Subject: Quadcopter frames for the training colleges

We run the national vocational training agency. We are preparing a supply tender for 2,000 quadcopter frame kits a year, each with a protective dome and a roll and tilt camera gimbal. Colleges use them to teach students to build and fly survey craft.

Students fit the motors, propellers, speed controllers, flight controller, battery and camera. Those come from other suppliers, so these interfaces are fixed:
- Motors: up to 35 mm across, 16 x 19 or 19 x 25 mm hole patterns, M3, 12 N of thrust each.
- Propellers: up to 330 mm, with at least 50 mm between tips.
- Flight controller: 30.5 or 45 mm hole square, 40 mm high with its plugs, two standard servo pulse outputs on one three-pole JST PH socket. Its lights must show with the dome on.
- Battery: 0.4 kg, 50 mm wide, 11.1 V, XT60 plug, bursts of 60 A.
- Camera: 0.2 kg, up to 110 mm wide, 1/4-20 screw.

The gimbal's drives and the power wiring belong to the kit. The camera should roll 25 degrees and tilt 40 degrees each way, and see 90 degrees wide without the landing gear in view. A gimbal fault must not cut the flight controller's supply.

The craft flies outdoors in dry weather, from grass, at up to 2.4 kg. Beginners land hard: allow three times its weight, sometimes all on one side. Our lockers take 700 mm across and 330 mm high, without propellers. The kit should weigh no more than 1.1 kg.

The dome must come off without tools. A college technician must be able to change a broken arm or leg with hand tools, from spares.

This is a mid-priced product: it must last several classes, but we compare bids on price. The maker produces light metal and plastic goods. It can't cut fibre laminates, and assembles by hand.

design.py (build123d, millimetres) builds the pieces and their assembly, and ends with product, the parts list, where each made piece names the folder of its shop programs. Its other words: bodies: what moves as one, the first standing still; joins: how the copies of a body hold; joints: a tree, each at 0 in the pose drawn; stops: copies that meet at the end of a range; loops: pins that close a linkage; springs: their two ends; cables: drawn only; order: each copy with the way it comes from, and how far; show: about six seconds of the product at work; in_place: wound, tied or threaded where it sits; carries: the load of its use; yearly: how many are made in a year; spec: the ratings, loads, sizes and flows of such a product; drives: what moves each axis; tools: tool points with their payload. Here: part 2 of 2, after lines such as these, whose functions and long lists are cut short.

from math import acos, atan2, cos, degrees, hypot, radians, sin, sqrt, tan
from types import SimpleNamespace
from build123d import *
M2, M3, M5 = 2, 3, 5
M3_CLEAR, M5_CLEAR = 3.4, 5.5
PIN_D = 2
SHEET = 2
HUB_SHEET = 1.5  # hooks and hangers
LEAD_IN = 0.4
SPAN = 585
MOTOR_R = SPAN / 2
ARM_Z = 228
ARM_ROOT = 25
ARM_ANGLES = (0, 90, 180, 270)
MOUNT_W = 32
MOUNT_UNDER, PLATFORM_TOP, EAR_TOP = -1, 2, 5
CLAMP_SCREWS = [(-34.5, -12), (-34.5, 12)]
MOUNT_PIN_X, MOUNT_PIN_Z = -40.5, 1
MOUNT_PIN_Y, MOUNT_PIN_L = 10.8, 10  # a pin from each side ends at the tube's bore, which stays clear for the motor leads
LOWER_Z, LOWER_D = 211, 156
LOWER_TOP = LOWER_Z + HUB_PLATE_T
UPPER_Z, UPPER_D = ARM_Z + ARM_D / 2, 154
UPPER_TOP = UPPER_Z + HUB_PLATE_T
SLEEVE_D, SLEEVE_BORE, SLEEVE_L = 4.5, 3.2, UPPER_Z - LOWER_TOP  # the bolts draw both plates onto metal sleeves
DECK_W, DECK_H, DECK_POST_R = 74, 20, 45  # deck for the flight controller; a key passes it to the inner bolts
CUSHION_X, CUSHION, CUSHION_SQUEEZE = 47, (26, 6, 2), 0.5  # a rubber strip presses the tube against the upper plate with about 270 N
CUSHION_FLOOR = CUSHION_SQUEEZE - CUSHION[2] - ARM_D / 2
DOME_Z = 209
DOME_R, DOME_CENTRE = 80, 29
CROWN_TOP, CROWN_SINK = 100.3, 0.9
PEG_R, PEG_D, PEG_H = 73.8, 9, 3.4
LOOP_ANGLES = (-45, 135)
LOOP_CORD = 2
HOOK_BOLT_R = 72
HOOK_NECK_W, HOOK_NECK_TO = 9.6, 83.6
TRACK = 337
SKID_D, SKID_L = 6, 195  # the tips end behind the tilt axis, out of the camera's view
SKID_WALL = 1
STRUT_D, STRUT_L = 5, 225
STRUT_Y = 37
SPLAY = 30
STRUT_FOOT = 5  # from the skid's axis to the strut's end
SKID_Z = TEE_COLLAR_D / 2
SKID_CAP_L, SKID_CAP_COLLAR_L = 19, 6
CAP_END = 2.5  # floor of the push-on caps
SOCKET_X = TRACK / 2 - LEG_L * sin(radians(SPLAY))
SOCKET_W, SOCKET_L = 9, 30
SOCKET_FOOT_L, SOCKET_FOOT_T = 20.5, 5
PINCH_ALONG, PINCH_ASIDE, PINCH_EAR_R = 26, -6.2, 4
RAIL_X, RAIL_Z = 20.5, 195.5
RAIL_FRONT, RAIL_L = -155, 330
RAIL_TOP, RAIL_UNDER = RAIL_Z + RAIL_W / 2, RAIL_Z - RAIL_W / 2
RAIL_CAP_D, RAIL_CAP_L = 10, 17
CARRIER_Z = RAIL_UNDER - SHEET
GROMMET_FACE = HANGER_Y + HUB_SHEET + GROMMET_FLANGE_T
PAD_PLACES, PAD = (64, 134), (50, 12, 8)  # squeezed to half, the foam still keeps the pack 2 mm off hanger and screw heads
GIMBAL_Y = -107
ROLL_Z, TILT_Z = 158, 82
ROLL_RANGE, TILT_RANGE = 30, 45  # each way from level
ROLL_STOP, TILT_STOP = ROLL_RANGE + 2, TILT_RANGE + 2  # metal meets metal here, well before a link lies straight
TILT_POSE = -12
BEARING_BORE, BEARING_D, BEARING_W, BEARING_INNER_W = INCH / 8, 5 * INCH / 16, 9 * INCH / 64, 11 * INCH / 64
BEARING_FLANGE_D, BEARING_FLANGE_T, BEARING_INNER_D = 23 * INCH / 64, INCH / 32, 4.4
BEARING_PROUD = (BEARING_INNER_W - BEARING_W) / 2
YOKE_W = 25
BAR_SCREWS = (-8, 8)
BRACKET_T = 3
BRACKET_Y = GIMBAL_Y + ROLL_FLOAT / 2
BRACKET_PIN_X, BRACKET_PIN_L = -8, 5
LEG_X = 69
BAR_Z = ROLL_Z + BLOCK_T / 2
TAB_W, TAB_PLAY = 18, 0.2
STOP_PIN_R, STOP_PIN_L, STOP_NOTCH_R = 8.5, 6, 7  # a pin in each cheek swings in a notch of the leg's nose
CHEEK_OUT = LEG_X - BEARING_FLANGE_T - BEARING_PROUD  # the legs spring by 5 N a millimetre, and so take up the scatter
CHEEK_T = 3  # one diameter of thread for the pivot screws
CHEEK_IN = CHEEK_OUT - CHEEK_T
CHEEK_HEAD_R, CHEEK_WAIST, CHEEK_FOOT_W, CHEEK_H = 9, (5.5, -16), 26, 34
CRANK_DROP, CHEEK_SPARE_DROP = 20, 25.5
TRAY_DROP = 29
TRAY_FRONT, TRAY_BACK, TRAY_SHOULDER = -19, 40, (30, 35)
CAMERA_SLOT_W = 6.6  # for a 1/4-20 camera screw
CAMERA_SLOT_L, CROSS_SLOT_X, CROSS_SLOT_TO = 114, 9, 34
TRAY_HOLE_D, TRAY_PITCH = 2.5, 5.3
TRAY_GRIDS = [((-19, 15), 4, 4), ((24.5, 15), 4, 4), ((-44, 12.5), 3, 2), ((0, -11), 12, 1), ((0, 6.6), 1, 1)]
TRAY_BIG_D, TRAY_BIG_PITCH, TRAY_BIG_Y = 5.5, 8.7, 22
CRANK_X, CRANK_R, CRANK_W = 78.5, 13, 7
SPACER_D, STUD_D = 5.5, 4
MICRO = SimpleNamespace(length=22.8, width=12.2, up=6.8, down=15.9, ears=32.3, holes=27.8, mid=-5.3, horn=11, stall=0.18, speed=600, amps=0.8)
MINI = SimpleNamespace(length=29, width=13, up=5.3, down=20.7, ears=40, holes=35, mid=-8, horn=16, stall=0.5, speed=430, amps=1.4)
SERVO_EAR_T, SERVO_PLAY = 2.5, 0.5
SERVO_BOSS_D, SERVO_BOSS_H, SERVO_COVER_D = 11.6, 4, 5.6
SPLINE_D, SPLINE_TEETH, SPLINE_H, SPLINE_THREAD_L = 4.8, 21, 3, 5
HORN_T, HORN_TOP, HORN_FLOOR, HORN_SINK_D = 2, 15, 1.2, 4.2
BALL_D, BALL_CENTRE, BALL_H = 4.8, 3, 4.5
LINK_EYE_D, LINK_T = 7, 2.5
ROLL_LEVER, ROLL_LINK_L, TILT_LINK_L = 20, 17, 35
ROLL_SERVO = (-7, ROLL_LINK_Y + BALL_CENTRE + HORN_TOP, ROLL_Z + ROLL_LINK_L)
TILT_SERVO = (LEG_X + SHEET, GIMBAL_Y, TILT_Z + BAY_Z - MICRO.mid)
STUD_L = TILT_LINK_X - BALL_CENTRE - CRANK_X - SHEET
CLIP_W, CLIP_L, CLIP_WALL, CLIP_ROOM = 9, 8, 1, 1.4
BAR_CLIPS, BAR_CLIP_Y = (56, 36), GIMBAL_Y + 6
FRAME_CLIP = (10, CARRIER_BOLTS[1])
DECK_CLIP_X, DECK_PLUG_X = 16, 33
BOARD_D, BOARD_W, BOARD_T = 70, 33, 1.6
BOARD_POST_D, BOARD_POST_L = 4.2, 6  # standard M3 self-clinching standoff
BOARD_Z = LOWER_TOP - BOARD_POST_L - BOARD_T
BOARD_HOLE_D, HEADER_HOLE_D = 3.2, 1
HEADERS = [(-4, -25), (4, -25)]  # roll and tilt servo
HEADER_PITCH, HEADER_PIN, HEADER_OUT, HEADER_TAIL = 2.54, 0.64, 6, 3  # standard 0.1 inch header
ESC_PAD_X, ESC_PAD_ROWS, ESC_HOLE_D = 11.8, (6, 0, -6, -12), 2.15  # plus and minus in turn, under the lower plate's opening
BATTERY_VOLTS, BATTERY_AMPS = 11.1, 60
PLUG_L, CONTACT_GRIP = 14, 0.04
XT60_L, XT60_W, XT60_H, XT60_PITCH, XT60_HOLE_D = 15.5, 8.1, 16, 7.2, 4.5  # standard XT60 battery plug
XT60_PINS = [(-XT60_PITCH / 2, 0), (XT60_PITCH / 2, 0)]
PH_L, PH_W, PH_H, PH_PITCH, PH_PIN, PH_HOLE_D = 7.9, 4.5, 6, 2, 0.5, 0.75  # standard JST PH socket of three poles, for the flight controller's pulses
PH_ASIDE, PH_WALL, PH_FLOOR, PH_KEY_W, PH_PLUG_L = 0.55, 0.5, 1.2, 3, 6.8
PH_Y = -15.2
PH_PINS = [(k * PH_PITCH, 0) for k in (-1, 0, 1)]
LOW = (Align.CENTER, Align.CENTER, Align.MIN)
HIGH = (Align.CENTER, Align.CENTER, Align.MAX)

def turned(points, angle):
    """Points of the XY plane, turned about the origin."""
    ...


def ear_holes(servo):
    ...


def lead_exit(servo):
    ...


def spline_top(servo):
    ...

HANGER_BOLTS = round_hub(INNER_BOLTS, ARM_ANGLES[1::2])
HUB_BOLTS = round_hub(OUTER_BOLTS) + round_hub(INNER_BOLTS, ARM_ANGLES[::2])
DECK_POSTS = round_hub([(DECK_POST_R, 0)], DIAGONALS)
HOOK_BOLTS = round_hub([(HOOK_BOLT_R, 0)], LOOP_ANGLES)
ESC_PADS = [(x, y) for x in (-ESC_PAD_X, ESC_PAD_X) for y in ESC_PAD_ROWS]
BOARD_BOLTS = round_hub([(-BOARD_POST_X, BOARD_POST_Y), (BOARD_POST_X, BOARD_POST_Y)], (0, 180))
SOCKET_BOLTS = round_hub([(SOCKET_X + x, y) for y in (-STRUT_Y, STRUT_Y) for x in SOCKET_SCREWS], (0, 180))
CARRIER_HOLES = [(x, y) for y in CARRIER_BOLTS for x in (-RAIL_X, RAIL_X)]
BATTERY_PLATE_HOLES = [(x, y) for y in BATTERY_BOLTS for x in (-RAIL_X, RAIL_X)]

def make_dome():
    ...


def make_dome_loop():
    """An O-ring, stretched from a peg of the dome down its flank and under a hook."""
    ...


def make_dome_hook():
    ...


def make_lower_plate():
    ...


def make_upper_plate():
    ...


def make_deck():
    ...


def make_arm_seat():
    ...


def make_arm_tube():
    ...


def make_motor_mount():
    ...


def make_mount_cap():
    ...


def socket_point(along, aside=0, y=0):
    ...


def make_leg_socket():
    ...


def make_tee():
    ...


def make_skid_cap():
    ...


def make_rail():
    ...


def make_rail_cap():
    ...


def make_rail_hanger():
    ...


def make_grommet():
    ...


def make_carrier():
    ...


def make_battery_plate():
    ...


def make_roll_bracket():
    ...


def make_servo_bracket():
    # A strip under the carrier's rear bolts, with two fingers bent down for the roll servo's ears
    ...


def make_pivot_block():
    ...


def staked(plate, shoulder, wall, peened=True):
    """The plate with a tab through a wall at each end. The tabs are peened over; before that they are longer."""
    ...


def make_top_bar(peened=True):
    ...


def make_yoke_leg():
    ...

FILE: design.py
def make_cheek():
    neck, foot = turned([(CHEEK_HEAD_R, 0)], -30)[0], CHEEK_FOOT_W / 2
    with BuildPart() as cheek:
        with BuildSketch():
            with BuildLine():
                CenterArc((0, 0), CHEEK_HEAD_R, -30, 120)
                ThreePointArc(neck, CHEEK_WAIST, (foot, -TRAY_DROP))
                Polyline((foot, -TRAY_DROP), (foot, 1 - CHEEK_H), (foot - 1, -CHEEK_H), (0, -CHEEK_H))
                mirror(about=Plane.YZ)
            make_face()
            with Locations((0, -TRAY_DROP - SHEET / 2)):
                Rectangle(TAB_W + TAB_PLAY, SHEET + TAB_PLAY, mode=Mode.SUBTRACT)
            with Locations((0, 0), (0, -CRANK_DROP)):
                Circle(M3 / 2, mode=Mode.SUBTRACT)
            with Locations((0, -STOP_PIN_R), (0, -CHEEK_SPARE_DROP)):
                Circle(PIN_D / 2, mode=Mode.SUBTRACT)
        extrude(amount=CHEEK_T)
    return cheek.part


def make_tray(peened=True):
    half, (x, y) = YOKE_W / 2, TRAY_SHOULDER
    with BuildPart() as tray:
        with BuildSketch():
            with BuildLine():
                ThreePointArc((-CHEEK_IN, -half), (0, TRAY_FRONT), (CHEEK_IN, -half))
                Polyline((CHEEK_IN, -half), (CHEEK_IN, half), (x, y))
                ThreePointArc((x, y), (0, TRAY_BACK), (-x, y))
                Polyline((-x, y), (-CHEEK_IN, half), (-CHEEK_IN, -half))
            make_face()
            RectangleRounded(CAMERA_SLOT_L, CAMERA_SLOT_W, 2, mode=Mode.SUBTRACT)
            with Locations((CROSS_SLOT_X, -1)):
                RectangleRounded(CAMERA_SLOT_W, CROSS_SLOT_TO + 1, 2, align=(Align.CENTER, Align.MIN), mode=Mode.SUBTRACT)
            for centre, across, deep in TRAY_GRIDS:
                with Locations(centre), GridLocations(TRAY_PITCH, TRAY_PITCH, across, deep):
                    Circle(TRAY_HOLE_D / 2, mode=Mode.SUBTRACT)
            with Locations((0, TRAY_BIG_Y)), GridLocations(0, TRAY_BIG_PITCH, 1, 3):
                Circle(TRAY_BIG_D / 2, mode=Mode.SUBTRACT)
        extrude(amount=SHEET)
    return staked(tray.part, CHEEK_IN, CHEEK_T, peened)


def make_crank():
    with BuildPart() as crank:
        with BuildSketch() as outline:
            SlotCenterToCenter(2 * CRANK_R, CRANK_W)
            with Locations((0, -CRANK_DROP / 2)):
                SlotCenterToCenter(CRANK_DROP, CRANK_W + 1, rotation=90)
            fillet([v for v in outline.vertices() if abs(v.Y + CRANK_W / 2) < 0.01 and abs(v.X) < CRANK_W], 2)
            with Locations((0, 0), (0, -CRANK_DROP)):
                Circle(M3_CLEAR / 2, mode=Mode.SUBTRACT)
            with Locations((-CRANK_R, 0), (CRANK_R, 0)):
                Circle(M2 / 2, mode=Mode.SUBTRACT)
        extrude(amount=SHEET)
    return crank.part


# Turned spacers: bore, then the outline as (radius, z)
CRANK_SPACER_L = CRANK_X - CHEEK_OUT
PIVOT_SPACER_L = CRANK_SPACER_L - BEARING_INNER_W
PIVOT_SPACER = 3.2, [(SPACER_D / 2, 0), (SPACER_D / 2, PIVOT_SPACER_L)]
CRANK_SPACER = 3.2, [(SPACER_D / 2, 0), (SPACER_D / 2, CRANK_SPACER_L)]
STUD = 2.2, [(STUD_D / 2 + 0.5, 0), (STUD_D / 2 + 0.5, 1), (STUD_D / 2, 1.5), (STUD_D / 2, STUD_L)]


def spacer(bore, outline):
    with BuildPart() as sleeve:
        with BuildSketch(Plane.XZ):
            Polygon((bore / 2, 0), *outline, (bore / 2, outline[-1][1]), align=None)
        revolve(axis=Axis.Z)
    return sleeve.part


def make_pivot_spacer():
    return spacer(*PIVOT_SPACER)


def make_crank_spacer():
    return spacer(*CRANK_SPACER)


def make_stud():
    return spacer(*STUD)


def header_pins(centre=(0, 0)):
    return [(centre[0], centre[1] + k * HEADER_PITCH) for k in (-1, 0, 1)]


def make_distribution_board():
    with BuildPart() as board:
        with BuildSketch():
            Circle(BOARD_D / 2)
            Rectangle(BOARD_W, BOARD_D + 2, mode=Mode.INTERSECT)
            with Locations(*BOARD_BOLTS):
                Circle(BOARD_HOLE_D / 2, mode=Mode.SUBTRACT)
            with Locations(*[p for h in HEADERS for p in header_pins(h)]):
                Circle(HEADER_HOLE_D / 2, mode=Mode.SUBTRACT)
            with Locations(*XT60_PINS):
                Circle(XT60_HOLE_D / 2, mode=Mode.SUBTRACT)
            with Locations(*ESC_PADS):
                Circle(ESC_HOLE_D / 2, mode=Mode.SUBTRACT)
            with Locations((0, PH_Y)), Locations(*PH_PINS):
                Circle(PH_HOLE_D / 2, mode=Mode.SUBTRACT)
        extrude(amount=BOARD_T)
    return board.part


# Bought parts

BUTTON_HEADS = {M3: (5.7, 1.65, 2), M5: (9.5, 2.75, 3)}  # ISO 7380: diameter, height, key
LOCK_NUTS = {M3: (5.5, 2.4, 4), M5: (8, 4.7, 6.2)}  # ISO 10511: across flats, height of the hexagon, height


def make_button_screw(d, length):
    head_d, head_h, key = BUTTON_HEADS[d]
    with BuildPart() as screw:
        with BuildSketch(Plane.XZ):
            with BuildLine():
                Polyline((0.7 * key, head_h), (0, head_h), (0, -length), (0.38 * d, -length), (d / 2, 0.12 * d - length), (d / 2, 0), (head_d / 2, 0), (head_d / 2, 0.15 * head_h))
                RadiusArc((0.7 * key, head_h), (head_d / 2, 0.15 * head_h), 0.6 * head_d)
            make_face()
        revolve(axis=Axis.Z)
        with BuildSketch(Plane.XY.offset(head_h)):
            RegularPolygon(key / 2, 6, major_radius=False)
        extrude(amount=-0.6 * head_h, mode=Mode.SUBTRACT)
    return screw.part


def make_cap_screw(length):
    """ISO 4762 M2."""
    with BuildPart() as screw:
        Cylinder(M2 / 2, length, align=HIGH)
        Cylinder(1.9, M2, align=LOW)
        chamfer(screw.edges().filter_by(GeomType.CIRCLE).sort_by(Axis.Z)[::3], 0.2)
        with BuildSketch(Plane.XY.offset(M2)):
            RegularPolygon(0.75, 6, major_radius=False)
        extrude(amount=-1.1, mode=Mode.SUBTRACT)
    return screw.part


def hexagon(d, length):
    """A hexagon for this thread, tapped through."""
    flats = LOCK_NUTS[d][0]
    with BuildPart() as body:
        Cylinder(0.58 * flats, length, align=LOW)
        chamfer(body.edges().filter_by(GeomType.CIRCLE), 0.07 * flats)
        with BuildSketch():
            RegularPolygon(flats / 2, 6, major_radius=False)
            Circle(d / 2, mode=Mode.SUBTRACT)
        extrude(amount=length, mode=Mode.INTERSECT)
    return body.part


def make_lock_nut(d):
    flats, tapped_h, height = LOCK_NUTS[d]
    body = hexagon(d, tapped_h)
    with BuildPart() as nut:
        add(body)
        with Locations((0, 0, tapped_h)):
            Cone(0.47 * flats, 0.4 * flats, height - tapped_h, align=LOW)
        Hole(d / 2)
    return nut.part


def make_standoff():
    return hexagon(M3, DECK_H)


def make_spring_pin(length):
    """ISO 8752."""
    with BuildPart() as pin:
        Cylinder(PIN_D / 2, length)
        chamfer(pin.edges().filter_by(GeomType.CIRCLE), 0.2)
        Hole(PIN_D / 2 - 0.4)
        Box(0.24, PIN_D, length, align=(Align.CENTER, Align.MAX, Align.CENTER), mode=Mode.SUBTRACT)
    return pin.part


def make_hub_sleeve():
    r, edge = SLEEVE_D / 2, 0.1
    return spacer(SLEEVE_BORE, [(r - edge, 0), (r, edge), (r, SLEEVE_L - edge), (r - edge, SLEEVE_L)])


def make_board_post():
    return spacer(M3, [(BOARD_POST_D / 2, 0), (BOARD_POST_D / 2, BOARD_POST_L)])


def make_pad(size):
    with BuildPart() as pad:
        Box(*size, align=LOW)
    return pad.part


def make_strut():
    with BuildPart() as strut:
        Cylinder(STRUT_D / 2, STRUT_L, align=LOW)
        chamfer(strut.edges().filter_by(GeomType.CIRCLE), LEAD_IN)
    return strut.part


def make_skid():
    with BuildPart() as skid:
        Cylinder(SKID_D / 2, SKID_L)
        chamfer(skid.edges().filter_by(GeomType.CIRCLE), LEAD_IN)
        Hole(SKID_D / 2 - SKID_WALL)
    return skid.part


def make_cable_clip():
    """The lead runs along X, and goes in under the tongue from +Y."""
    high = 2 * CLIP_WALL + CLIP_ROOM
    with BuildPart() as clip:
        with BuildSketch(Plane.YZ):
            Rectangle(CLIP_W, CLIP_WALL, align=(Align.CENTER, Align.MIN))
            RectangleRounded(CLIP_W - 2 * CLIP_WALL, high, 0.8, align=(Align.CENTER, Align.MIN))
            with Locations((0, CLIP_WALL)):
                Rectangle(CLIP_W - 4 * CLIP_WALL, CLIP_ROOM, align=(Align.CENTER, Align.MIN), mode=Mode.SUBTRACT)
                Rectangle(CLIP_W, CLIP_ROOM / 2, align=(Align.MIN, Align.MIN), mode=Mode.SUBTRACT)
        extrude(amount=CLIP_L / 2, both=True)
    return clip.part


def make_bearing_inner():
    return spacer(BEARING_BORE, [(BEARING_INNER_D / 2, 0), (BEARING_INNER_D / 2, BEARING_INNER_W)])


def make_bearing_outer():
    flange, ring = BEARING_FLANGE_D / 2, BEARING_D / 2
    rings = spacer(BEARING_INNER_D + 0.06, [(flange, 0), (flange, BEARING_FLANGE_T), (ring, BEARING_FLANGE_T), (ring, BEARING_W - 0.3), (ring - 0.2, BEARING_W)])
    with BuildPart() as outer:
        add(rings)
        with Locations((0, 0, 0), (0, 0, BEARING_W)):  # the shields lie below the faces
            Cylinder(ring - 0.5, 0.6, mode=Mode.SUBTRACT)
    return outer.part


def make_servo_case(servo):
    with BuildPart() as case:
        with BuildSketch(Plane.XY.offset(-servo.down)):
            with Locations((servo.mid, 0)):
                RectangleRounded(servo.length, servo.width, 0.6)
        extrude(amount=servo.down + servo.up)
        for z in (3.6, 5.7 - servo.down):  # seams between lid, middle and floor
            with BuildSketch(Plane.XY.offset(z)):
                with Locations((servo.mid, 0)):
                    Rectangle(servo.length + 1, servo.width + 1)
                    Rectangle(servo.length - 0.5, servo.width - 0.5, mode=Mode.SUBTRACT)
            extrude(amount=0.25, mode=Mode.SUBTRACT)
        with BuildSketch():
            with Locations((servo.mid, 0)):
                RectangleRounded(servo.ears, servo.width, 1)
            with Locations(*[(x, 0) for x in ear_holes(servo)]):
                Circle(M2 / 2 + 0.1, mode=Mode.SUBTRACT)
        extrude(amount=SERVO_EAR_T)
        with BuildSketch(Plane.XY.offset(servo.up)):
            Circle(SERVO_BOSS_D / 2)
            with Locations((-SERVO_BOSS_D / 2 - 0.8, 0)):
                Circle(SERVO_COVER_D / 2)
        extrude(amount=SERVO_BOSS_H)
        with Locations((0, 0, servo.up + SERVO_BOSS_H)):
            Hole(SPLINE_D / 2 + 0.03, SERVO_BOSS_H)
        with Locations(lead_exit(servo)):
            Box(3, 3.9, 1.7, mode=Mode.SUBTRACT)  # where the lead comes out
    return case.part


def spline_section():
    with BuildSketch() as section:
        Circle(SPLINE_D / 2)
        with PolarLocations(SPLINE_D / 2, SPLINE_TEETH):
            Rectangle(0.5, 0.3, mode=Mode.SUBTRACT)
    return section.sketch


def make_servo_output(servo):
    teeth = spline_section()
    with BuildPart() as output:
        with Locations((0, 0, servo.up + 0.1)):
            Cylinder(SPLINE_D / 2, SERVO_BOSS_H + 0.3, align=LOW)
        with BuildSketch(Plane.XY.offset(servo.up + SERVO_BOSS_H)):
            add(teeth)
        extrude(amount=SPLINE_H)
        with Locations((0, 0, spline_top(servo))):
            Hole(M2 / 2, SPLINE_THREAD_L)
    return output.part


def make_servo_horn(servo):
    teeth, top = spline_section(), spline_top(servo)
    with BuildPart() as horn:
        with Locations((0, 0, HORN_TOP)):
            Cylinder(SPLINE_D / 2 + 1.2, HORN_TOP - top + SPLINE_H - 0.5, align=HIGH)
        with BuildSketch(Plane.XY.offset(HORN_TOP)):
            SlotCenterPoint((servo.horn / 2, 0), (servo.horn, 0), 5)
            with Locations((servo.horn, 0)):
                Circle(M2 / 2, mode=Mode.SUBTRACT)
        extrude(amount=-HORN_T)
        with BuildSketch(Plane.XY.offset(top)):
            add(teeth)
        extrude(amount=-SPLINE_H, mode=Mode.SUBTRACT)
        with Locations((0, 0, top + HORN_FLOOR)):  # the mini servo's screw lies sunk
            Cylinder(HORN_SINK_D / 2, HORN_T, align=LOW, mode=Mode.SUBTRACT)
        Hole(M2 / 2 + 0.1)
    return horn.part


def make_link_ball():
    with BuildPart() as ball:
        with Locations((0, 0, BALL_CENTRE)):
            Sphere(BALL_D / 2)
        Cone(STUD_D / 2, 1.4, BALL_CENTRE / 2, align=LOW)
        Cylinder(BALL_D, BALL_H, align=LOW, mode=Mode.INTERSECT)
        Hole(M2 / 2 + 0.05)
    return ball.part


def make_link(length):
    with BuildPart() as link:
        with BuildSketch():
            Rectangle(length, LINK_T, align=(Align.MIN, Align.CENTER))
            with Locations((0, 0), (length, 0)):
                Circle(LINK_EYE_D / 2)
        extrude(amount=LINK_T / 2, both=True)
        with Locations((0, 0, 0), (length, 0, 0)):
            Sphere(BALL_D / 2 + 0.02, mode=Mode.SUBTRACT)
    return link.part


def make_servo_header():
    with BuildPart() as header:
        Box(HEADER_PITCH, 3 * HEADER_PITCH, HEADER_PITCH, align=LOW)
        with Locations(*[(x, y, -HEADER_TAIL) for x, y in header_pins()]):
            Box(HEADER_PIN, HEADER_PIN, HEADER_TAIL + HEADER_PITCH + HEADER_OUT, align=LOW)
    return header.part


def make_servo_plug():
    with BuildPart() as plug:
        Box(HEADER_PITCH, 3 * HEADER_PITCH, PLUG_L, align=LOW)
        chamfer(plug.edges().filter_by(Axis.Z).group_by(Axis.X)[-1], 0.6)  # the bevelled side
        with Locations(*header_pins()):
            Box(HEADER_PIN - CONTACT_GRIP, HEADER_PIN - CONTACT_GRIP, HEADER_OUT + 1, align=LOW, mode=Mode.SUBTRACT)
    return plug.part


def make_controller_socket():
    """JST PH; the slot in one wall keys it."""
    with BuildPart() as socket:
        with Locations((0, PH_ASIDE, 0)):
            Box(PH_L, PH_W, PH_H, align=LOW)
        with BuildSketch(Plane.XY.offset(PH_FLOOR)):
            with Locations((0, PH_ASIDE)):
                Rectangle(PH_L - 2 * PH_WALL, PH_W - 2 * PH_WALL)
            Rectangle(PH_KEY_W, PH_W, align=(Align.CENTER, Align.MAX))
        extrude(amount=PH_H, mode=Mode.SUBTRACT)
        with Locations(*[(x, y, -HEADER_TAIL) for x, y in PH_PINS]):
            Box(PH_PIN, PH_PIN, HEADER_TAIL + PH_H - PH_WALL, align=LOW)
    return socket.part


def make_controller_plug():
    with BuildPart() as plug:
        with BuildSketch():
            with Locations((0, PH_ASIDE)):
                Rectangle(PH_L - 2 * PH_WALL - 0.1, PH_W - 2 * PH_WALL - 0.1)
            Rectangle(PH_KEY_W - 0.2, PH_W / 2 - PH_ASIDE, align=(Align.CENTER, Align.MAX))
        extrude(amount=PH_PLUG_L)
        with Locations(*PH_PINS):
            Box(PH_PIN - CONTACT_GRIP, PH_PIN - CONTACT_GRIP, PH_H - PH_FLOOR, align=LOW, mode=Mode.SUBTRACT)
    return plug.part


def make_battery_plug():
    """XT60, male; the two cut corners key it."""
    with BuildPart() as plug:
        with BuildSketch() as shell:
            Rectangle(XT60_L, XT60_W)
            chamfer(shell.vertices().group_by(Axis.X)[0], 2.6)
        extrude(amount=XT60_H)
        with BuildSketch(Plane.XY.offset(XT60_H)):
            offset(shell.sketch, -0.7, kind=Kind.INTERSECTION)
            with Locations(*XT60_PINS):
                Circle(1.75, mode=Mode.SUBTRACT)
        extrude(amount=-XT60_H / 2, mode=Mode.SUBTRACT)
        with Locations(*XT60_PINS):
            Cylinder(XT60_HOLE_D / 2 - 0.1, HEADER_TAIL, align=HIGH)
    return plug.part


# Places

X, Y, Z = Vector(1, 0, 0), Vector(0, 1, 0), Vector(0, 0, 1)


def at(point, z_dir, x_dir=None):
    return Location(Plane(point, x_dir=x_dir or (Y if abs(z_dir.X) > 0.9 else X), z_dir=z_dir))


def up(points, z):
    return [Pos(x, y, z) for x, y in points]


def down(points, z):
    return [at((x, y, z), -Z) for x, y in points]


def horn_place(servo_place, horn, ball, link_length, side):
    """The horn on its servo, turned so that its link just reaches the ball."""
    x, y, _ = (servo_place.inverse() * ball).position
    reach = hypot(x, y)
    return servo_place * Rot(0, 0, degrees(atan2(y, x) + side * acos((reach**2 + horn**2 - link_length**2) / (2 * reach * horn))))


ARMS = [Rot(0, 0, a) * Pos(0, 0, ARM_Z) for a in ARM_ANGLES]
MOUNTS = [arm * Pos(MOTOR_R, 0, 0) for arm in ARMS]
SIDES = [Rot(0, 0, 0), Rot(0, 0, 180)]
SKIDS = [side * Pos(TRACK / 2, 0, SKID_Z) for side in SIDES]
TEES = [skid * Pos(0, y, 0) * Rot(0, -SPLAY, 0) for skid in SKIDS for y in (-STRUT_Y, STRUT_Y)]
SOCKETS = [side * Pos(SOCKET_X, y, LOWER_Z) for side in SIDES for y in (-STRUT_Y, STRUT_Y)]
ROLL_AXIS = Pos(0, GIMBAL_Y, ROLL_Z)
ROLL_ENDS = [ROLL_AXIS * at((0, 0, 0), way) for way in (-Y, Y)]
TILT_ENDS = [Pos(0, GIMBAL_Y, TILT_Z) * side * at((0, 0, 0), X) for side in SIDES]
TRAY = Pos(0, GIMBAL_Y, TILT_Z) * Rot(TILT_POSE, 0, 0)
TRAY_ENDS = [TRAY * side * at((0, 0, 0), X) for side in SIDES]
CRANK = TRAY_ENDS[0] * Pos(0, 0, CRANK_X)
BEARINGS = [end * Pos(0, 0, YOKE_W / 2) for end in ROLL_ENDS] + [end * Pos(0, 0, CHEEK_OUT) for end in TILT_ENDS]
SERVOS = [at(ROLL_SERVO, -Y, X), at(TILT_SERVO, X, Z)]
LEVER_BALLS = [ROLL_AXIS * at((-ROLL_LEVER, YOKE_W / 2, 0), Y), *[CRANK * Pos(s * CRANK_R, 0, SHEET + STUD_L) for s in (1, -1)]]
HORNS = [horn_place(SERVOS[0], MINI.horn, LEVER_BALLS[0], ROLL_LINK_L, -1), horn_place(SERVOS[1], MICRO.horn, LEVER_BALLS[1], TILT_LINK_L, 1)]
HORN_BALLS = [horn * Pos(servo.horn, 0, HORN_TOP) for horn, servo in zip(HORNS, (MINI, MICRO))]
LINK_TOPS = [(ball * Pos(0, 0, BALL_CENTRE)).position for ball in HORN_BALLS]
LINK_FEET = [(ball * Pos(0, 0, BALL_CENTRE)).position for ball in LEVER_BALLS[:2]]
LINKS = [at(top, way, foot - top) for top, foot, way in zip(LINK_TOPS, LINK_FEET, (Y, X))]
BOARD = Pos(0, 0, BOARD_Z + BOARD_T) * Rot(0, 180, 0)
HEADER_PLACES = down(HEADERS, BOARD_Z)
DECK_Z = UPPER_TOP + DECK_H
DECK_TOP = DECK_Z + SHEET
CLIPS = [*down([(x, BAR_CLIP_Y) for x in BAR_CLIPS], BAR_Z), at((*FRAME_CLIP, CARRIER_Z - SHEET), -Z, Y), Pos(DECK_CLIP_X, 0, DECK_TOP)]
PH_SOCKET = at((0, PH_Y, BOARD_Z), -Z)
PH_PLUGS = [PH_SOCKET * Pos(0, 0, PH_FLOOR), at((DECK_PLUG_X, 0, DECK_TOP + PH_W / 2 - PH_ASIDE), -X, -Y)]

if __name__ == "__main__":
    arm_seat, arm_tube, motor_mount, mount_cap = make_arm_seat(), make_arm_tube(), make_motor_mount(), make_mount_cap()
    dome_loop, dome_hook, standoff, lock_nut = make_dome_loop(), make_dome_hook(), make_standoff(), make_lock_nut(M3)
    leg_socket, strut, skid, tee, skid_cap = make_leg_socket(), make_strut(), make_skid(), make_tee(), make_skid_cap()
    rail, rail_cap, rail_hanger, grommet = make_rail(), make_rail_cap(), make_rail_hanger(), make_grommet()
    yoke_leg, cheek, stud, stop_pin = make_yoke_leg(), make_cheek(), make_stud(), make_spring_pin(STOP_PIN_L)
    bearing_inner, bearing_outer, link_ball = make_bearing_inner(), make_bearing_outer(), make_link_ball()
    hub_sleeve, arm_cushion, controller_plug = make_hub_sleeve(), make_pad(CUSHION), make_controller_plug()
    servo_header, servo_plug, board_post = make_servo_header(), make_servo_plug(), make_board_post()
    mount_pin, battery_pad, cable_clip = make_spring_pin(MOUNT_PIN_L), make_pad(PAD), make_cable_clip()
    m3 = {length: make_button_screw(M3, length) for length in (6, 8, 12, 14, 16, 35)}
    m2 = {length: make_cap_screw(length) for length in (5, 8, 12)}
    pinch = at(socket_point(PINCH_ALONG, PINCH_ASIDE, -SOCKET_W / 2), -Y)

    assembly = Compound(children=[
        Pos(0, 0, LOWER_Z) * make_lower_plate(),  # Lower plate-1
        Pos(0, 0, UPPER_Z) * make_upper_plate(),  # Upper plate-1
        *[arm * arm_seat for arm in ARMS],  # Arm seat
        *[arm * Pos(CUSHION_X, 0, CUSHION_FLOOR) * arm_cushion for arm in ARMS],  # Arm cushion
        *[place * hub_sleeve for place in up(HUB_BOLTS + HANGER_BOLTS, LOWER_TOP)],  # Hub sleeve
        *[place * m3[35] for place in up(HUB_BOLTS, UPPER_TOP)],  # Hub bolt
        *[place * lock_nut for place in down(HUB_BOLTS, LOWER_Z)],  # Hub nut
        *[place * standoff for place in up(DECK_POSTS, UPPER_TOP)],  # Deck standoff
        *[place * m3[8] for place in down(DECK_POSTS, UPPER_Z) + up(DECK_POSTS, DECK_TOP)],  # Deck screw
        Pos(0, 0, DECK_Z) * make_deck(),  # Deck-1
        Pos(0, 0, DOME_Z) * make_dome(),  # Dome-1
        *[Rot(0, 0, a) * Pos(0, 0, DOME_Z) * dome_loop for a in LOOP_ANGLES],  # Dome loop
        *[Rot(0, 0, a) * Pos(HOOK_BOLT_R, 0, LOWER_TOP) * dome_hook for a in LOOP_ANGLES],  # Dome hook
        *[place * m3[8] for place in down(HOOK_BOLTS, LOWER_Z)],  # Hook screw
        *[place * lock_nut for place in up(HOOK_BOLTS, LOWER_TOP + HUB_SHEET)],  # Hook nut
        *[arm * Pos(ARM_ROOT, 0, 0) * arm_tube for arm in ARMS],  # Arm tube
        *[mount * motor_mount for mount in MOUNTS],  # Motor mount
        *[mount * mount_cap for mount in MOUNTS],  # Mount cap
        *[mount * place * m3[14] for mount in MOUNTS for place in up(CLAMP_SCREWS, EAR_TOP)],  # Clamp screw
        *[mount * at((MOUNT_PIN_X, s * MOUNT_PIN_Y, MOUNT_PIN_Z), Y) * mount_pin for mount in MOUNTS for s in (-1, 1)],  # Mount pin
        *[place * leg_socket for place in SOCKETS],  # Leg socket
        *[place * m3[12] for place in up(SOCKET_BOLTS, LOWER_TOP)],  # Socket screw
        *[place * lock_nut for place in down(SOCKET_BOLTS, LOWER_Z - SOCKET_FOOT_T)],  # Socket nut
        *[place * pinch * m3[8] for place in SOCKETS],  # Pinch screw
        *[place * Pos(0, 0, STRUT_FOOT) * strut for place in TEES],  # Strut
        *[place * tee for place in TEES],  # Tee
        *[place * at((0, 0, 0), Y) * skid for place in SKIDS],  # Skid
        *[place * at(way * (SKID_L / 2 + CAP_END - SKID_CAP_L), way) * skid_cap for place in SKIDS for way in (-Y, Y)],  # Skid cap
        *[side * Pos(0, 0, LOWER_Z) * rail_hanger for side in SIDES],  # Rail hanger
        *[side * at((x, GROMMET_FACE, RAIL_Z), -Y) * grommet for side in SIDES for x in (-RAIL_X, RAIL_X)],  # Grommet
        *[place * m3[35] for place in up(HANGER_BOLTS, UPPER_TOP)],  # Hanger screw
        *[place * lock_nut for place in down(HANGER_BOLTS, LOWER_Z - HUB_SHEET)],  # Hanger nut
        *[Pos(x, 0, RAIL_Z) * rail for x in (-RAIL_X, RAIL_X)],  # Rail
        *[at((x, RAIL_FRONT + RAIL_CAP_L - CAP_END, RAIL_Z), -Y) * rail_cap for x in (-RAIL_X, RAIL_X)],  # Rail cap
        *[at((x, RAIL_FRONT + RAIL_L - RAIL_CAP_L + CAP_END, RAIL_Z), Y) * rail_cap for x in (-RAIL_X, RAIL_X)],  # Rail cap
        Pos(0, 0, CARRIER_Z) * make_carrier(),  # Carrier-1
        Pos(0, 0, CARRIER_Z) * make_battery_plate(),  # Battery plate-1
        *[place * battery_pad for place in down([(0, y) for y in PAD_PLACES], CARRIER_Z)],  # Battery pad
        Pos(0, 0, CARRIER_Z) * make_servo_bracket(),  # Servo bracket-1
        *[place * m3[14] for place in down(CARRIER_HOLES[:2] + BATTERY_PLATE_HOLES, CARRIER_Z)],  # Rail screw
        *[place * m3[16] for place in down(CARRIER_HOLES[2:], CARRIER_Z - SHEET)],  # Long rail screw
        *[place * lock_nut for place in up(CARRIER_HOLES + BATTERY_PLATE_HOLES, RAIL_TOP)],  # Rail nut
        Pos(0, BRACKET_Y, ROLL_Z) * make_roll_bracket(),  # Roll bracket-1
        Pos(0, BRACKET_Y, RAIL_UNDER) * make_button_screw(M5, 12),  # Bracket screw-1
        at((0, BRACKET_Y, CARRIER_Z - BRACKET_T), -Z) * make_lock_nut(M5),  # Bracket nut-1
        Pos(BRACKET_PIN_X, BRACKET_Y, RAIL_UNDER - BRACKET_PIN_L / 2) * make_spring_pin(BRACKET_PIN_L),  # Bracket pin-1
        *[place * Pos(0, 0, BEARING_PROUD) * bearing_outer for place in BEARINGS],  # Bearing outer
        *[place * bearing_inner for place in BEARINGS],  # Bearing inner
        *[place * Pos(0, 0, BEARING_INNER_W) * m3[12] for place in BEARINGS[:2]],  # Roll pivot screw
        BEARINGS[3] * Pos(0, 0, BEARING_INNER_W) * m3[8],  # Tilt pivot screw-1
        ROLL_AXIS * make_pivot_block(),  # Pivot block-1
        Pos(0, GIMBAL_Y, BAR_Z) * make_top_bar(),  # Top bar-1
        *[Pos(x, GIMBAL_Y, BAR_Z + SHEET) * m3[8] for x in BAR_SCREWS],  # Bar screw
        *[end * Pos(0, 0, LEG_X) * yoke_leg for end in TILT_ENDS],  # Yoke leg
        *[end * Pos(0, 0, CHEEK_IN) * cheek for end in TRAY_ENDS],  # Cheek
        *[TRAY * side * at((CHEEK_IN + STOP_PIN_L / 2, 0, -STOP_PIN_R), X) * stop_pin for side in SIDES],  # Stop pin
        TRAY * Pos(0, 0, -TRAY_DROP - SHEET) * make_tray(),  # Tray-1
        CRANK * make_crank(),  # Crank-1
        CRANK * Rot(180, 0, 0) * make_pivot_spacer(),  # Pivot spacer-1
        CRANK * Pos(0, -CRANK_DROP, -CRANK_SPACER_L) * make_crank_spacer(),  # Crank spacer-1
        *[CRANK * Pos(0, v, SHEET) * m3[16] for v in (0, -CRANK_DROP)],  # Crank screw
        *[CRANK * Pos(u, 0, SHEET) * stud for u in (CRANK_R, -CRANK_R)],  # Stud
        SERVOS[0] * make_servo_case(MINI),  # Roll servo case-1
        HORNS[0] * make_servo_output(MINI),  # Roll servo output-1
        HORNS[0] * make_servo_horn(MINI),  # Roll servo horn-1
        SERVOS[1] * make_servo_case(MICRO),  # Servo case-1
        HORNS[1] * make_servo_output(MICRO),  # Servo output-1
        HORNS[1] * make_servo_horn(MICRO),  # Servo horn-1
        *[horn * Pos(0, 0, spline_top(servo) + HORN_FLOOR) * m2[5] for horn, servo in zip(HORNS, (MINI, MICRO))],  # Horn screw
        *[SERVOS[0] * place * m2[5] for place in down([(x, 0) for x in ear_holes(MINI)], 0)],  # Servo screw
        *[SERVOS[1] * Pos(x, 0, SERVO_EAR_T) * m2[5] for x in ear_holes(MICRO)],  # Servo screw
        *[place * link_ball for place in HORN_BALLS + LEVER_BALLS],  # Link ball
        *[place * Pos(0, 0, BALL_H) * m2[8] for place in HORN_BALLS + LEVER_BALLS[:1]],  # Ball screw
        *[place * Pos(0, 0, BALL_H) * m2[12] for place in LEVER_BALLS[1:]],  # Stud screw
        LINKS[0] * make_link(ROLL_LINK_L),  # Roll link-1
        LINKS[1] * make_link(TILT_LINK_L),  # Tilt link-1
        *[place * cable_clip for place in CLIPS],  # Cable clip
        BOARD * make_distribution_board(),  # Distribution board-1
        *[place * board_post for place in down(BOARD_BOLTS, LOWER_TOP)],  # Board standoff
        *[place * m3[6] for place in down(BOARD_BOLTS, BOARD_Z)],  # Board screw
        BOARD * Pos(0, 0, BOARD_T) * make_battery_plug(),  # Battery plug-1
        *[place * servo_header for place in HEADER_PLACES],  # Servo header
        *[place * Pos(0, 0, HEADER_PITCH) * servo_plug for place in HEADER_PLACES],  # Servo plug
        PH_SOCKET * make_controller_socket(),  # Controller socket-1
        *[place * controller_plug for place in PH_PLUGS],  # Controller plug
    ])


def copies(name, *numbers):
    return [f"{name}-{n}" for n in numbers]


def every(name, count):
    return copies(name, *range(1, count + 1))


def made(name, material, finish, **more):
    return {name: {"folder": name.lower().replace(" ", "_"), "material": material, "finish": finish, **more}}


def screw(size, finish="stainless steel"):
    return {"bought": size, "finish": finish}


def tapped(d, start, end):
    return {"male": False, "d": d, "pitch": {M2: 0.4, M3: 0.5}[d], "from": list(start), "to": list(end)}


def put(names, way, travel=30):
    return {"put": names, "from": list(way), "travel": travel}


def way_of(place, way):
    """A direction of a placed piece, in the product's frame."""
    return (place * Pos(way)).position - place.position


def arm_steps(k):
    n, out = k + 1, way_of(MOUNTS[k], Y)
    return [
        {"put": [f"Arm tube-{n}"]}, put([f"Motor mount-{n}"], Z), put([f"Mount cap-{n}"], -Z),
        put([f"Mount pin-{2 * n - 1}"], -out), put([f"Mount pin-{2 * n}"], out), put(copies("Clamp screw", 2 * n - 1, 2 * n), Z),
    ]


def leg_steps(k):
    """The sockets set the struts' pitch and plane. Tees and skid go on dry, and thin cyanoacrylate is wicked in last."""
    a, b, front, down_leg = 2 * k + 1, 2 * k + 2, way_of(SIDES[k], -Y), way_of(TEES[2 * k], -Z)
    return [
        put(copies("Strut", a, b), down_leg, 40), put(copies("Pinch screw", a, b), front, 12), put(copies("Tee", a, b), down_leg),
        put([f"Skid-{k + 1}"], front, 230), put([f"Skid cap-{a}"], front), put([f"Skid cap-{b}"], -front),
    ]


def bearing(n):
    return [f"Bearing outer-{n}", f"Bearing inner-{n}"]


def servo_unit(kind):
    return [f"{kind} case-1", f"{kind} output-1"]

def servo_group(name, kind, n, out):
    return {"group": name, "steps": [{"put": servo_unit(kind)}, put([f"{kind} horn-1"], out, 10), put([f"Horn screw-{n}"], out, 10)]}


def servo_pieces(kind, servo, bought, case_grams, horn_grams):
    top = spline_top(servo)
    return {
        f"{kind} case": {"bought": bought, "material": "pa6, glass-filled", "finish": "#10131f plastic", "grams": case_grams},
        f"{kind} output": {"bought": bought, "material": "brass", "finish": "brass", "grams": 0.69, "threads": [tapped(M2, (0, 0, top), (0, 0, top - SPLINE_THREAD_L))]},
        f"{kind} horn": {"bought": f"aluminium horn for a 4.8 mm spline of 21 teeth, one arm, tapped M2 at {servo.horn} mm", "material": "aluminium", "finish": BLACK,
                         "grams": horn_grams, "threads": [tapped(M2, (servo.horn, 0, HORN_TOP), (servo.horn, 0, HORN_TOP - HORN_T))]},
    }


def spring_pin(length, finish, grams):
    return {"bought": f"slotted spring pin ISO 8752 {PIN_D} x {length}", "material": "stainless spring steel", "finish": finish, "grams": grams, "flexible": True}


GREY, BLACK, BRIGHT = [f"{colour} anodised aluminium" for colour in ("#6f777b", "#141414", "#c8c8c8")]
GREY_PAINT, ORANGE = "#6f777b paint", "#ff9d14 plastic"
HARD, BENT, DIE = "aluminium 6061-T6", "aluminium 5052-H32", "aluminium A380"
BEARING = "flanged ball bearing SFR2-5ZZEE 3.175 x 7.938 x 3.571, extended inner ring"
BALL_LINK = "double ball link with 4.8 mm balls, M2"
NUT = {"bought": "ISO10511 M3", "finish": "zinc steel"}
ROLL_RATIO, TILT_RATIO = ROLL_LEVER / MINI.horn, CRANK_R / MICRO.horn
LOOP_TOP = DOME_Z + DOME_CENTRE + sqrt((DOME_R + LOOP_CORD / 2) ** 2 - (PEG_R - PEG_D / 2) ** 2)
PLUG_END = BOARD_Z - HEADER_PITCH - PLUG_L
LEAD_STARTS = [list((place * Pos(lead_exit(servo))).position) for place, servo in zip(SERVOS, (MINI, MICRO))]
PH_ENDS = [list((place * Pos(0, 0, PH_PLUG_L)).position) for place in PH_PLUGS]
CLIP_ENDS = [[list((clip * Pos(x, 0, CLIP_WALL + CLIP_ROOM / 2)).position) for x in (-CLIP_L / 2, CLIP_L / 2)] for clip in CLIPS]

product = {
    "name": "Quadcopter frame kit with dome and two-axis camera gimbal",
    "yearly": 2000,
    "pieces": {
        **made("Lower plate", HARD, GREY),
        **made("Upper plate", HARD, GREY),
        **made("Arm seat", "PA6-GF30", ORANGE),
        **made("Deck", "PC", "clear"),
        **made("Dome", "PC", "#2f2d2c clear plastic"),
        **made("Dome hook", HARD, BRIGHT),
        **made("Arm tube", HARD, "#a9a5a3 anodised aluminium"),
        **made("Motor mount", DIE, GREY_PAINT),
        **made("Mount cap", DIE, GREY_PAINT),
        **made("Leg socket", DIE, GREY_PAINT),
        **made("Tee", "ASA", ORANGE),
        **made("Skid cap", "TPE", ORANGE),
        **made("Rail hanger", BENT, BLACK),
        **made("Grommet", "TPE", "black rubber"),
        **made("Rail", HARD, "#45474a anodised aluminium"),
        **made("Rail cap", "TPE", "black rubber"),
        **made("Carrier", HARD, BLACK),
        **made("Battery plate", HARD, BLACK),
        **made("Servo bracket", BENT, BLACK),
        **made("Roll bracket", BENT, GREY),
        **made("Pivot block", HARD, GREY),
        **made("Top bar", BENT, BLACK, set=True),
        **made("Yoke leg", HARD, BLACK),
        **made("Cheek", HARD, BLACK),
        **made("Tray", BENT, BLACK, set=True),
        **made("Crank", HARD, BRIGHT),
        **made("Pivot spacer", HARD, BRIGHT),
        **made("Crank spacer", HARD, BRIGHT),
        **made("Stud", HARD, BRIGHT),
        **made("Distribution board", "FR4", "black plastic"),
        # Hub bolts and hanger screws are tightened to 0.9 N m: past the nuts' drag, 800 N or more go into each sleeve.
        # Screws in tapped metal run free and are set with liquid thread lock; the clamp and pinch screws take 0.5 N m.
        # No liquid goes near the polycarbonate deck: its screws have a dry nylon patch, and the four on top take 0.1 N m past its drag.
        "Hub bolt": screw("ISO7380 M3x35"),
        "Deck screw": screw("ISO7380 M3x8"),
        "Hook screw": screw("ISO7380 M3x8"),
        "Clamp screw": screw("ISO7380 M3x14", "blackened steel"),
        "Socket screw": screw("ISO7380 M3x12"),
        "Pinch screw": screw("ISO7380 M3x8", "blackened steel"),
        "Hanger screw": screw("ISO7380 M3x35"),
        "Rail screw": screw("ISO7380 M3x14"),
        "Long rail screw": screw("ISO7380 M3x16"),
        "Bracket screw": screw("ISO7380 M5x12"),
        "Roll pivot screw": screw("ISO7380 M3x12"),
        "Tilt pivot screw": screw("ISO7380 M3x8"),
        "Bar screw": screw("ISO7380 M3x8", "blackened steel"),
        "Crank screw": screw("ISO7380 M3x16", "blackened steel"),
        "Board screw": screw("ISO7380 M3x6"),
        "Servo screw": screw("ISO4762 M2x5"),
        "Horn screw": screw("ISO4762 M2x5"),
        "Ball screw": screw("ISO4762 M2x8"),
        "Stud screw": screw("ISO4762 M2x12"),
        **{f"{where} nut": NUT for where in ("Hub", "Hook", "Socket", "Hanger", "Rail")},
        "Bracket nut": {**NUT, "bought": "ISO7040 M5"},
        "Mount pin": spring_pin(MOUNT_PIN_L, "stainless steel", 0.15),
        "Bracket pin": spring_pin(BRACKET_PIN_L, "blackened steel", 0.07),
        "Stop pin": spring_pin(STOP_PIN_L, "blackened steel", 0.09),
        "Hub sleeve": {"bought": "aluminium round spacer M3 x 22, plain, outside 4.5", "material": "aluminium", "finish": BRIGHT, "grams": 0.47},
        "Arm cushion": {"bought": "self-adhesive rubber strip 26 x 6 x 2, EPDM, 70 Shore A", "material": "rubber EPDM", "finish": "black rubber", "grams": 0.37},
        "Strut": {"bought": "pultruded GFRP rod 5 x 225, diameter +0/-0.05, ends chamfered", "material": "GFRP", "finish": "#141414 plastic", "grams": 8.6},
        "Skid": {"bought": "pultruded GFRP tube 6 x 4 x 195, ends chamfered", "material": "GFRP", "finish": "#141414 plastic", "grams": 5.9},
        "Deck standoff": {"bought": "hexagon standoff M3 x 20, female-female, 5.5 across flats, aluminium", "material": "aluminium", "finish": GREY, "grams": 1.1,
                          "threads": [tapped(M3, (0, 0, 0), (0, 0, DECK_H / 2)), tapped(M3, (0, 0, DECK_H), (0, 0, DECK_H / 2))]},
        "Board standoff": {"bought": "STANDOFF M3x6", "finish": "zinc steel"},
        "Battery pad": {"bought": "self-adhesive firm foam strip 50 x 12 x 8", "material": "foam", "finish": "black rubber", "grams": 0.6},
        "Cable clip": {"bought": "self-adhesive cable clip 9 x 8, for a flat lead", "material": "pa6", "finish": "black plastic", "grams": 0.17},
        "Dome loop": {"bought": "rubber ring 36 x 2, EPDM, stretched", "material": "rubber EPDM", "finish": "black rubber", "grams": 0.43},
        "Bearing outer": {"bought": BEARING, "material": "stainless steel", "finish": "stainless steel", "grams": 0.65},
        "Bearing inner": {"bought": BEARING, "material": "stainless steel", "finish": "stainless steel", "grams": 0.25},
        **servo_pieces("Servo", MICRO, "hobby servo micro 13 g, metal gears, 0.18 N m, with potentiometer", 12.7, 0.5),
        **servo_pieces("Roll servo", MINI, "hobby servo mini 27 g, digital, metal gears, 0.5 N m, with potentiometer", 26.3, 0.7),
        "Link ball": {"bought": BALL_LINK, "material": "stainless steel", "finish": "stainless steel", "grams": 0.35},
        "Roll link": {"bought": BALL_LINK, "material": "pom", "finish": "black plastic", "grams": 0.3},
        "Tilt link": {"bought": BALL_LINK, "material": "pom", "finish": "black plastic", "grams": 0.5},
        "Battery plug": {"bought": "battery plug XT60, male, for a board, 60 A", "material": "pa6", "finish": "#e8b410 plastic", "grams": 3.4},
        # The header doesn't key the plug; 5 V lies on the middle pin, so that a plug turned round does no harm.
        "Servo header": {"bought": "pin header 1x3, 2.54 mm pitch, straight", "material": "brass", "finish": "black plastic", "grams": 0.18},
        "Servo plug": {"bought": "servo plug, JR type, 3 poles, 2.54 mm pitch", "material": "pa6", "finish": "black plastic", "grams": 0.4},
        "Controller socket": {"bought": "shrouded socket JST PH, 3 poles, 2 mm pitch, straight, keyed", "material": "pa6", "finish": "white plastic", "grams": 0.15},
        "Controller plug": {"bought": "plug JST PH, 3 poles, 2 mm pitch, keyed", "material": "pa6", "finish": "white plastic", "grams": 0.17},
    },
    "bodies": {
        "frame": ["Lower plate-1"],
        "yoke": ["Pivot block-1", "Top bar-1", *every("Bar screw", 2), *every("Yoke leg", 2), *every("Roll pivot screw", 2), *copies("Bearing inner", 1, 2), *copies("Bearing outer", 3, 4),
                 "Servo case-1", *copies("Servo screw", 3, 4), "Link ball-3", "Ball screw-3", *every("Cable clip", 2)],
        "tray": ["Tray-1", *every("Cheek", 2), "Crank-1", "Pivot spacer-1", "Crank spacer-1", *every("Crank screw", 2), "Tilt pivot screw-1", *copies("Bearing inner", 3, 4),
                 *every("Stop pin", 2), *every("Stud", 2), *every("Stud screw", 2), *copies("Link ball", 4, 5)],
        "roll horn": ["Roll servo output-1", "Roll servo horn-1", "Horn screw-1", "Link ball-1", "Ball screw-1"],
        "tilt horn": ["Servo output-1", "Servo horn-1", "Horn screw-2", "Link ball-2", "Ball screw-2"],
        "roll link": ["Roll link-1"],
        "tilt link": ["Tilt link-1"],
    },
    "joins": [
        *[[f"Mount pin-{n}", f"Motor mount-{(n + 1) // 2}", "press"] for n in range(1, 9)],
        *[[f"Arm cushion-{n}", f"Arm seat-{n}", "glue"] for n in range(1, 5)],
        *[[f"Leg socket-{n}", f"Strut-{n}", "clamp"] for n in range(1, 5)],
        *[[f"Tee-{n}", f"Strut-{n}", "glue"] for n in range(1, 5)],
        *[[f"Tee-{n}", f"Skid-{(n + 1) // 2}", "glue"] for n in range(1, 5)],
        *[[f"Skid cap-{n}", f"Skid-{(n + 1) // 2}", "press"] for n in range(1, 5)],
        *[[f"Rail cap-{n}", f"Rail-{2 - n % 2}", "press"] for n in range(1, 5)],
        *[[f"Grommet-{n}", f"Rail-{r}", "press"] for n, r in ((1, 1), (2, 2), (3, 2), (4, 1))],
        *[[f"Grommet-{n}", f"Rail hanger-{(n + 1) // 2}", "press"] for n in range(1, 5)],
        *[["Dome-1", tube, "rests"] for tube in every("Arm tube", 4)],
        ["Bracket pin-1", "Roll bracket-1", "press"],
        # Anaerobic retaining compound with its activator, on the bare seats; it cures before the pivot screws go in.
        *[[f"Bearing outer-{n}", seat, "glue"] for n, seat in ((1, "Roll bracket-1"), (3, "Yoke leg-1"), (4, "Yoke leg-2"))],
        *[[f"Stop pin-{n}", f"Cheek-{n}", "press"] for n in (1, 2)],
        *[["Top bar-1", leg, "stake"] for leg in every("Yoke leg", 2)],
        *[["Tray-1", side, "stake"] for side in every("Cheek", 2)],
        *[[post, "Lower plate-1", "press"] for post in every("Board standoff", 4)],  # clinched: the sheet flows into a groove under the head
        *[[pad, "Battery plate-1", "glue"] for pad in every("Battery pad", 2)],
        *[[f"Cable clip-{n}", under, "glue"] for n, under in enumerate(["Top bar-1", "Top bar-1", "Servo bracket-1", "Deck-1"], 1)],
        *[[part, "Distribution board-1", "solder"] for part in ("Battery plug-1", "Controller socket-1", *every("Servo header", 2))],
        *[[f"Servo plug-{n}", f"Servo header-{n}", "press"] for n in (1, 2)],  # held by its spring contacts, and pulled off by hand
        ["Controller plug-1", "Controller socket-1", "press"],  # likewise
    ],
    "joints": [
        {"name": "roll", "type": "hinge", "on": "frame", "moves": "yoke", "at": [0, GIMBAL_Y, ROLL_Z], "axis": [0, 1, 0], "range": [-ROLL_RANGE, ROLL_RANGE]},
        {"name": "tilt", "type": "hinge", "on": "yoke", "moves": "tray", "at": [0, GIMBAL_Y, TILT_Z], "axis": [1, 0, 0], "range": [-TILT_RANGE - TILT_POSE, TILT_RANGE - TILT_POSE]},
        {"name": "roll servo", "type": "hinge", "on": "frame", "moves": "roll horn", "at": list(ROLL_SERVO), "axis": [0, 1, 0]},
        {"name": "tilt servo", "type": "hinge", "on": "yoke", "moves": "tilt horn", "at": list(TILT_SERVO), "axis": [1, 0, 0]},
        {"name": "roll link", "type": "hinge", "on": "roll horn", "moves": "roll link", "at": list(LINK_TOPS[0]), "axis": [0, 1, 0]},
        {"name": "tilt link", "type": "hinge", "on": "tilt horn", "moves": "tilt link", "at": list(LINK_TOPS[1]), "axis": [1, 0, 0]},
    ],
    "stops": [
        *[{"joint": "roll", "at": s * ROLL_STOP, "between": ["Top bar-1", "Roll bracket-1"]} for s in (-1, 1)],
        *[{"joint": "tilt", "at": s * TILT_STOP - TILT_POSE, "between": ["Stop pin-1", "Yoke leg-1"]} for s in (-1, 1)],
    ],
    "loops": [
        {"between": ["roll link", "yoke"], "type": "ball", "at": list(LINK_FEET[0]), "axis": [0, 1, 0]},
        {"between": ["tilt link", "tray"], "type": "ball", "at": list(LINK_FEET[1]), "axis": [1, 0, 0]},
    ],
    # Two stretched rubber rings pull the dome down onto the arms, with about 16 N in all.
    "springs": [
        {"copy": f"Dome loop-{n}", "from": ["frame", [*turned([(PEG_R - PEG_D / 2, 0)], a)[0], LOOP_TOP]], "to": ["frame", [*turned([(HOOK_NECK_TO - LOOP_CORD / 2, 0)], a)[0], LOWER_TOP]]}
        for n, a in enumerate(LOOP_ANGLES, 1)
    ],
    # A servo gives a third of its stall torque for good. With the camera on, gravity asks 0.14 N m at the roll axis at worst, and 0.05 at the tilt axis.
    # The links' ratios grow toward the ends of the range, to 1.4 in roll and 1.5 in tilt; the ratings take the least, at mid travel
    "drives": [
        {"joint": name, "by": servo_unit(kind), "rated": round(servo.stall / 3 * ratio, 3), "peak": round(servo.stall * ratio, 3), "speed": round(servo.speed / ratio), "brake": False}
        for name, kind, servo, ratio in (("roll", "Roll servo", MINI, ROLL_RATIO), ("tilt", "Servo", MICRO, TILT_RATIO))
    ],
    "tools": [{"on": "Tray-1", "at": list((TRAY * Pos(0, 0, -TRAY_DROP)).position), "payload_kg": 0.2}],
    # Battery rail: 11.1 V from the owner's 3-cell pack (16.8 V at most, from a full 4-cell pack), 30 A for good and 60 A in bursts, in at XT60 plug J1 and out at J5 to J12 for the owner's four speed controllers.
    # It has no fuse, which would stop all motors in flight; the owner's speed controllers guard the cells against deep discharge.
    # Servo rail: 5 V, 3 A from step-down converter U1 behind fuse F1. It feeds the gimbal alone: the flight controller takes its supply from the owner's speed controllers.
    # Roll servo, 1.4 A at stall, with its own driver and potentiometer: first cable, to header J2 behind resettable fuse F2.
    # Tilt servo, 0.8 A, likewise: second cable, to header J3 behind resettable fuse F3.
    # Their pulses and a ground come from the flight controller on the deck: third cable, to keyed socket J4, which carries no supply.
    # There are no brakes, and no stop button: pulling the XT60 plug cuts both rails.
    "cables": [
        {"d": 1.2, "finish": "black rubber", "through": [
            ["frame", LEAD_STARTS[0], [1, 0, 0]], ["frame", [5, -51, 176], [0, 1, 0]], ["frame", [-3, -35, 178], [-0.2, 1, 0.2]], ["frame", [*HEADERS[0], PLUG_END], [0, 0, 1]]]},
        {"d": 1.2, "finish": "black rubber", "through": [
            ["yoke", LEAD_STARTS[1], [0, 0, 1]], ["yoke", [66, BAR_CLIP_Y, 148], [0, 0, 1]], ["yoke", CLIP_ENDS[0][1], [-1, 0, 0]], ["yoke", CLIP_ENDS[1][0], [-1, 0, 0]],
            ["yoke", [26, -94, 158], [-0.5, 1, -0.2]], ["yoke", [16, -84, 154], [-1, 0.4, 0.3]], ["frame", [10, -82, 174], [0, 0.1, 1]],
            ["frame", CLIP_ENDS[2][0], [0, 1, 0]], ["frame", CLIP_ENDS[2][1], [0, 1, 0]], ["frame", [7, -36, 179], [-0.2, 1, 0]], ["frame", [*HEADERS[1], PLUG_END], [0, 0, 1]]]},
        {"d": 1.2, "finish": "black rubber", "through": [
            ["frame", PH_ENDS[0], [0, 0, -1]], ["frame", [5, -15, 192], [1, 0, 0]], ["frame", [14, -14, 199], [1, 0.2, 0.8]], ["frame", [19, -11, 207], [0, 0.3, 1]],
            ["frame", [10, -5, 215], [-1, 0.6, 0.2]], ["frame", [2, 0, 224], [0, 0, 1]], ["frame", [2, 0, 254], [0, 0, 1]], ["frame", CLIP_ENDS[3][0], [1, 0, 0]], ["frame", PH_ENDS[1], [1, 0, 0]]]},
    ],
    "order": [
        {"put": ["Lower plate-1"]}, put(every("Board standoff", 4), Z),
        put(every("Leg socket", 4), -Z), put(every("Socket screw", 8), Z), put(every("Socket nut", 8), -Z, 8),
        put(every("Dome hook", 2), Z), put(every("Hook screw", 2), -Z), put(every("Hook nut", 2), Z),
        put(every("Arm seat", 4), Z), put(every("Hub sleeve", 16), Z), put(every("Arm cushion", 4), Z),
        *[{"group": f"arm {k + 1}", "steps": arm_steps(k)} for k in range(4)],
        *[put([f"@arm {k + 1}"], Z) for k in range(4)],
        {"group": "top", "steps": [{"put": ["Upper plate-1"]}, put(every("Deck standoff", 4), Z), put(every("Deck screw", 4), -Z)]},
        put(["@top"], Z), put(every("Hub bolt", 12) + every("Hanger screw", 4), Z, 45), put(every("Hub nut", 12), -Z),
        put(every("Rail hanger", 2), -Z), put(every("Hanger nut", 4), -Z), put(copies("Grommet", 3, 4), -Y, 10),
        put(["Deck-1"], Z), put(copies("Deck screw", 5, 6, 7, 8), Z),
        *leg_steps(0), *leg_steps(1),
        {"group": "cradle", "steps": [{"put": ["Tray-1"]}, put(["Cheek-1"], X), put(["Cheek-2"], -X), put(["Stop pin-1"], X), put(["Stop pin-2"], -X)]},
        {"group": "yoke", "steps": [
            {"put": ["Top bar-1"]}, put(["Yoke leg-1"], X), put(["Yoke leg-2"], -X), put(["Pivot block-1"], -Z), put(every("Bar screw", 2), Z),
            put(bearing(3), -X, 10), put(bearing(4), X, 10), put(["@cradle"], -Z, 60),
            put(["Tilt pivot screw-1"], -X), put(["Pivot spacer-1", "Crank spacer-1"], X), put(["Crank-1"], X), put(every("Crank screw", 2), X),
            servo_group("tilt servo", "Servo", 2, X), put(["@tilt servo"], X), put(copies("Servo screw", 3, 4), X), put(every("Stud", 2), X), put(every("Cable clip", 2), -Z, 10),
            put(["Tilt link-1", *copies("Link ball", 2, 4)], X), put(["Link ball-5"], X), put(["Ball screw-2", *every("Stud screw", 2)], X)]},
        {"group": "gimbal", "steps": [
            {"put": ["Carrier-1"]}, put(["Roll bracket-1"], -Z), put(["Bracket pin-1", "Bracket screw-1"], Z), put(["Bracket nut-1"], -Z),
            put(bearing(1), Y, 10), put(bearing(2), -Y, 10), put(every("Rail", 2), Z), put(["Servo bracket-1"], -Z),
            put([*copies("Rail screw", 1, 2), *every("Long rail screw", 2)], -Z), put(every("Rail nut", 4), Z), put(every("Rail cap", 2), -Y),
            put(["@yoke"], -Z, 40), put(["Roll pivot screw-1"], -Y), put(["Roll pivot screw-2"], Y),
            servo_group("roll servo", "Roll servo", 1, -Y), put(["@roll servo"], -Z, 40), put(copies("Servo screw", 1, 2), Y), put(["Cable clip-3"], -Z),
            put(["Roll link-1", *copies("Link ball", 1, 3)], -X, 30), put(["Ball screw-1"], -Y, 12), put(["Ball screw-3"], Y, 12)]},
        put(["@gimbal"], -Y, 280), put(copies("Grommet", 1, 2), Y, 140),
        put(["Battery plate-1"], -Z), put(copies("Rail screw", 3, 4, 5, 6), -Z), put(copies("Rail nut", 5, 6, 7, 8), Z, 6), put(copies("Rail cap", 3, 4), Y),
        put(every("Battery pad", 2), -Z),
        {"group": "board", "steps": [{"put": ["Distribution board-1"]}, put(["Battery plug-1", "Controller socket-1", *every("Servo header", 2)], -Z)]},
        put(["@board"], -Z, 50), put(every("Board screw", 4), -Z), put([*every("Servo plug", 2), "Controller plug-1"], -Z, 15),
        put(["Cable clip-4", "Controller plug-2"], Z),
        put(["Dome-1"], Z, 110), {"put": every("Dome loop", 2), "in_place": "wound"},  # the rings are stretched over peg and hook
    ],
    "show": [
        {"move": {"tilt": 12}, "seconds": 0.6},
        {"move": {"roll": 28}, "seconds": 0.9},
        {"move": {"roll": -28}, "seconds": 1.4},
        {"move": {"roll": 0, "tilt": 55}, "seconds": 1.2},
        {"move": {"tilt": -30}, "seconds": 1.3},
        {"move": {"tilt": 0}, "seconds": 0.6},
    ],
    "carries": [{"on": ["Tray-1"], "newtons": 2}, {"on": ["Battery plate-1"], "newtons": 4}, {"on": ["Upper plate-1"], "newtons": 70}],  # camera, pack, and a 3 g landing at 2.4 kg
    "spec": {
        "grams": 1000,
        "size": [SPAN + MOUNT_W, SPAN + MOUNT_W, DOME_Z + CROWN_TOP],
        "volts": BATTERY_VOLTS,
        "use": "outdoor",
        "loads": [{"on": mount, "newtons": 12, "way": [0, 0, 1], "at": list(place.position)} for mount, place in zip(every("Motor mount", 4), MOUNTS)],
    },
}
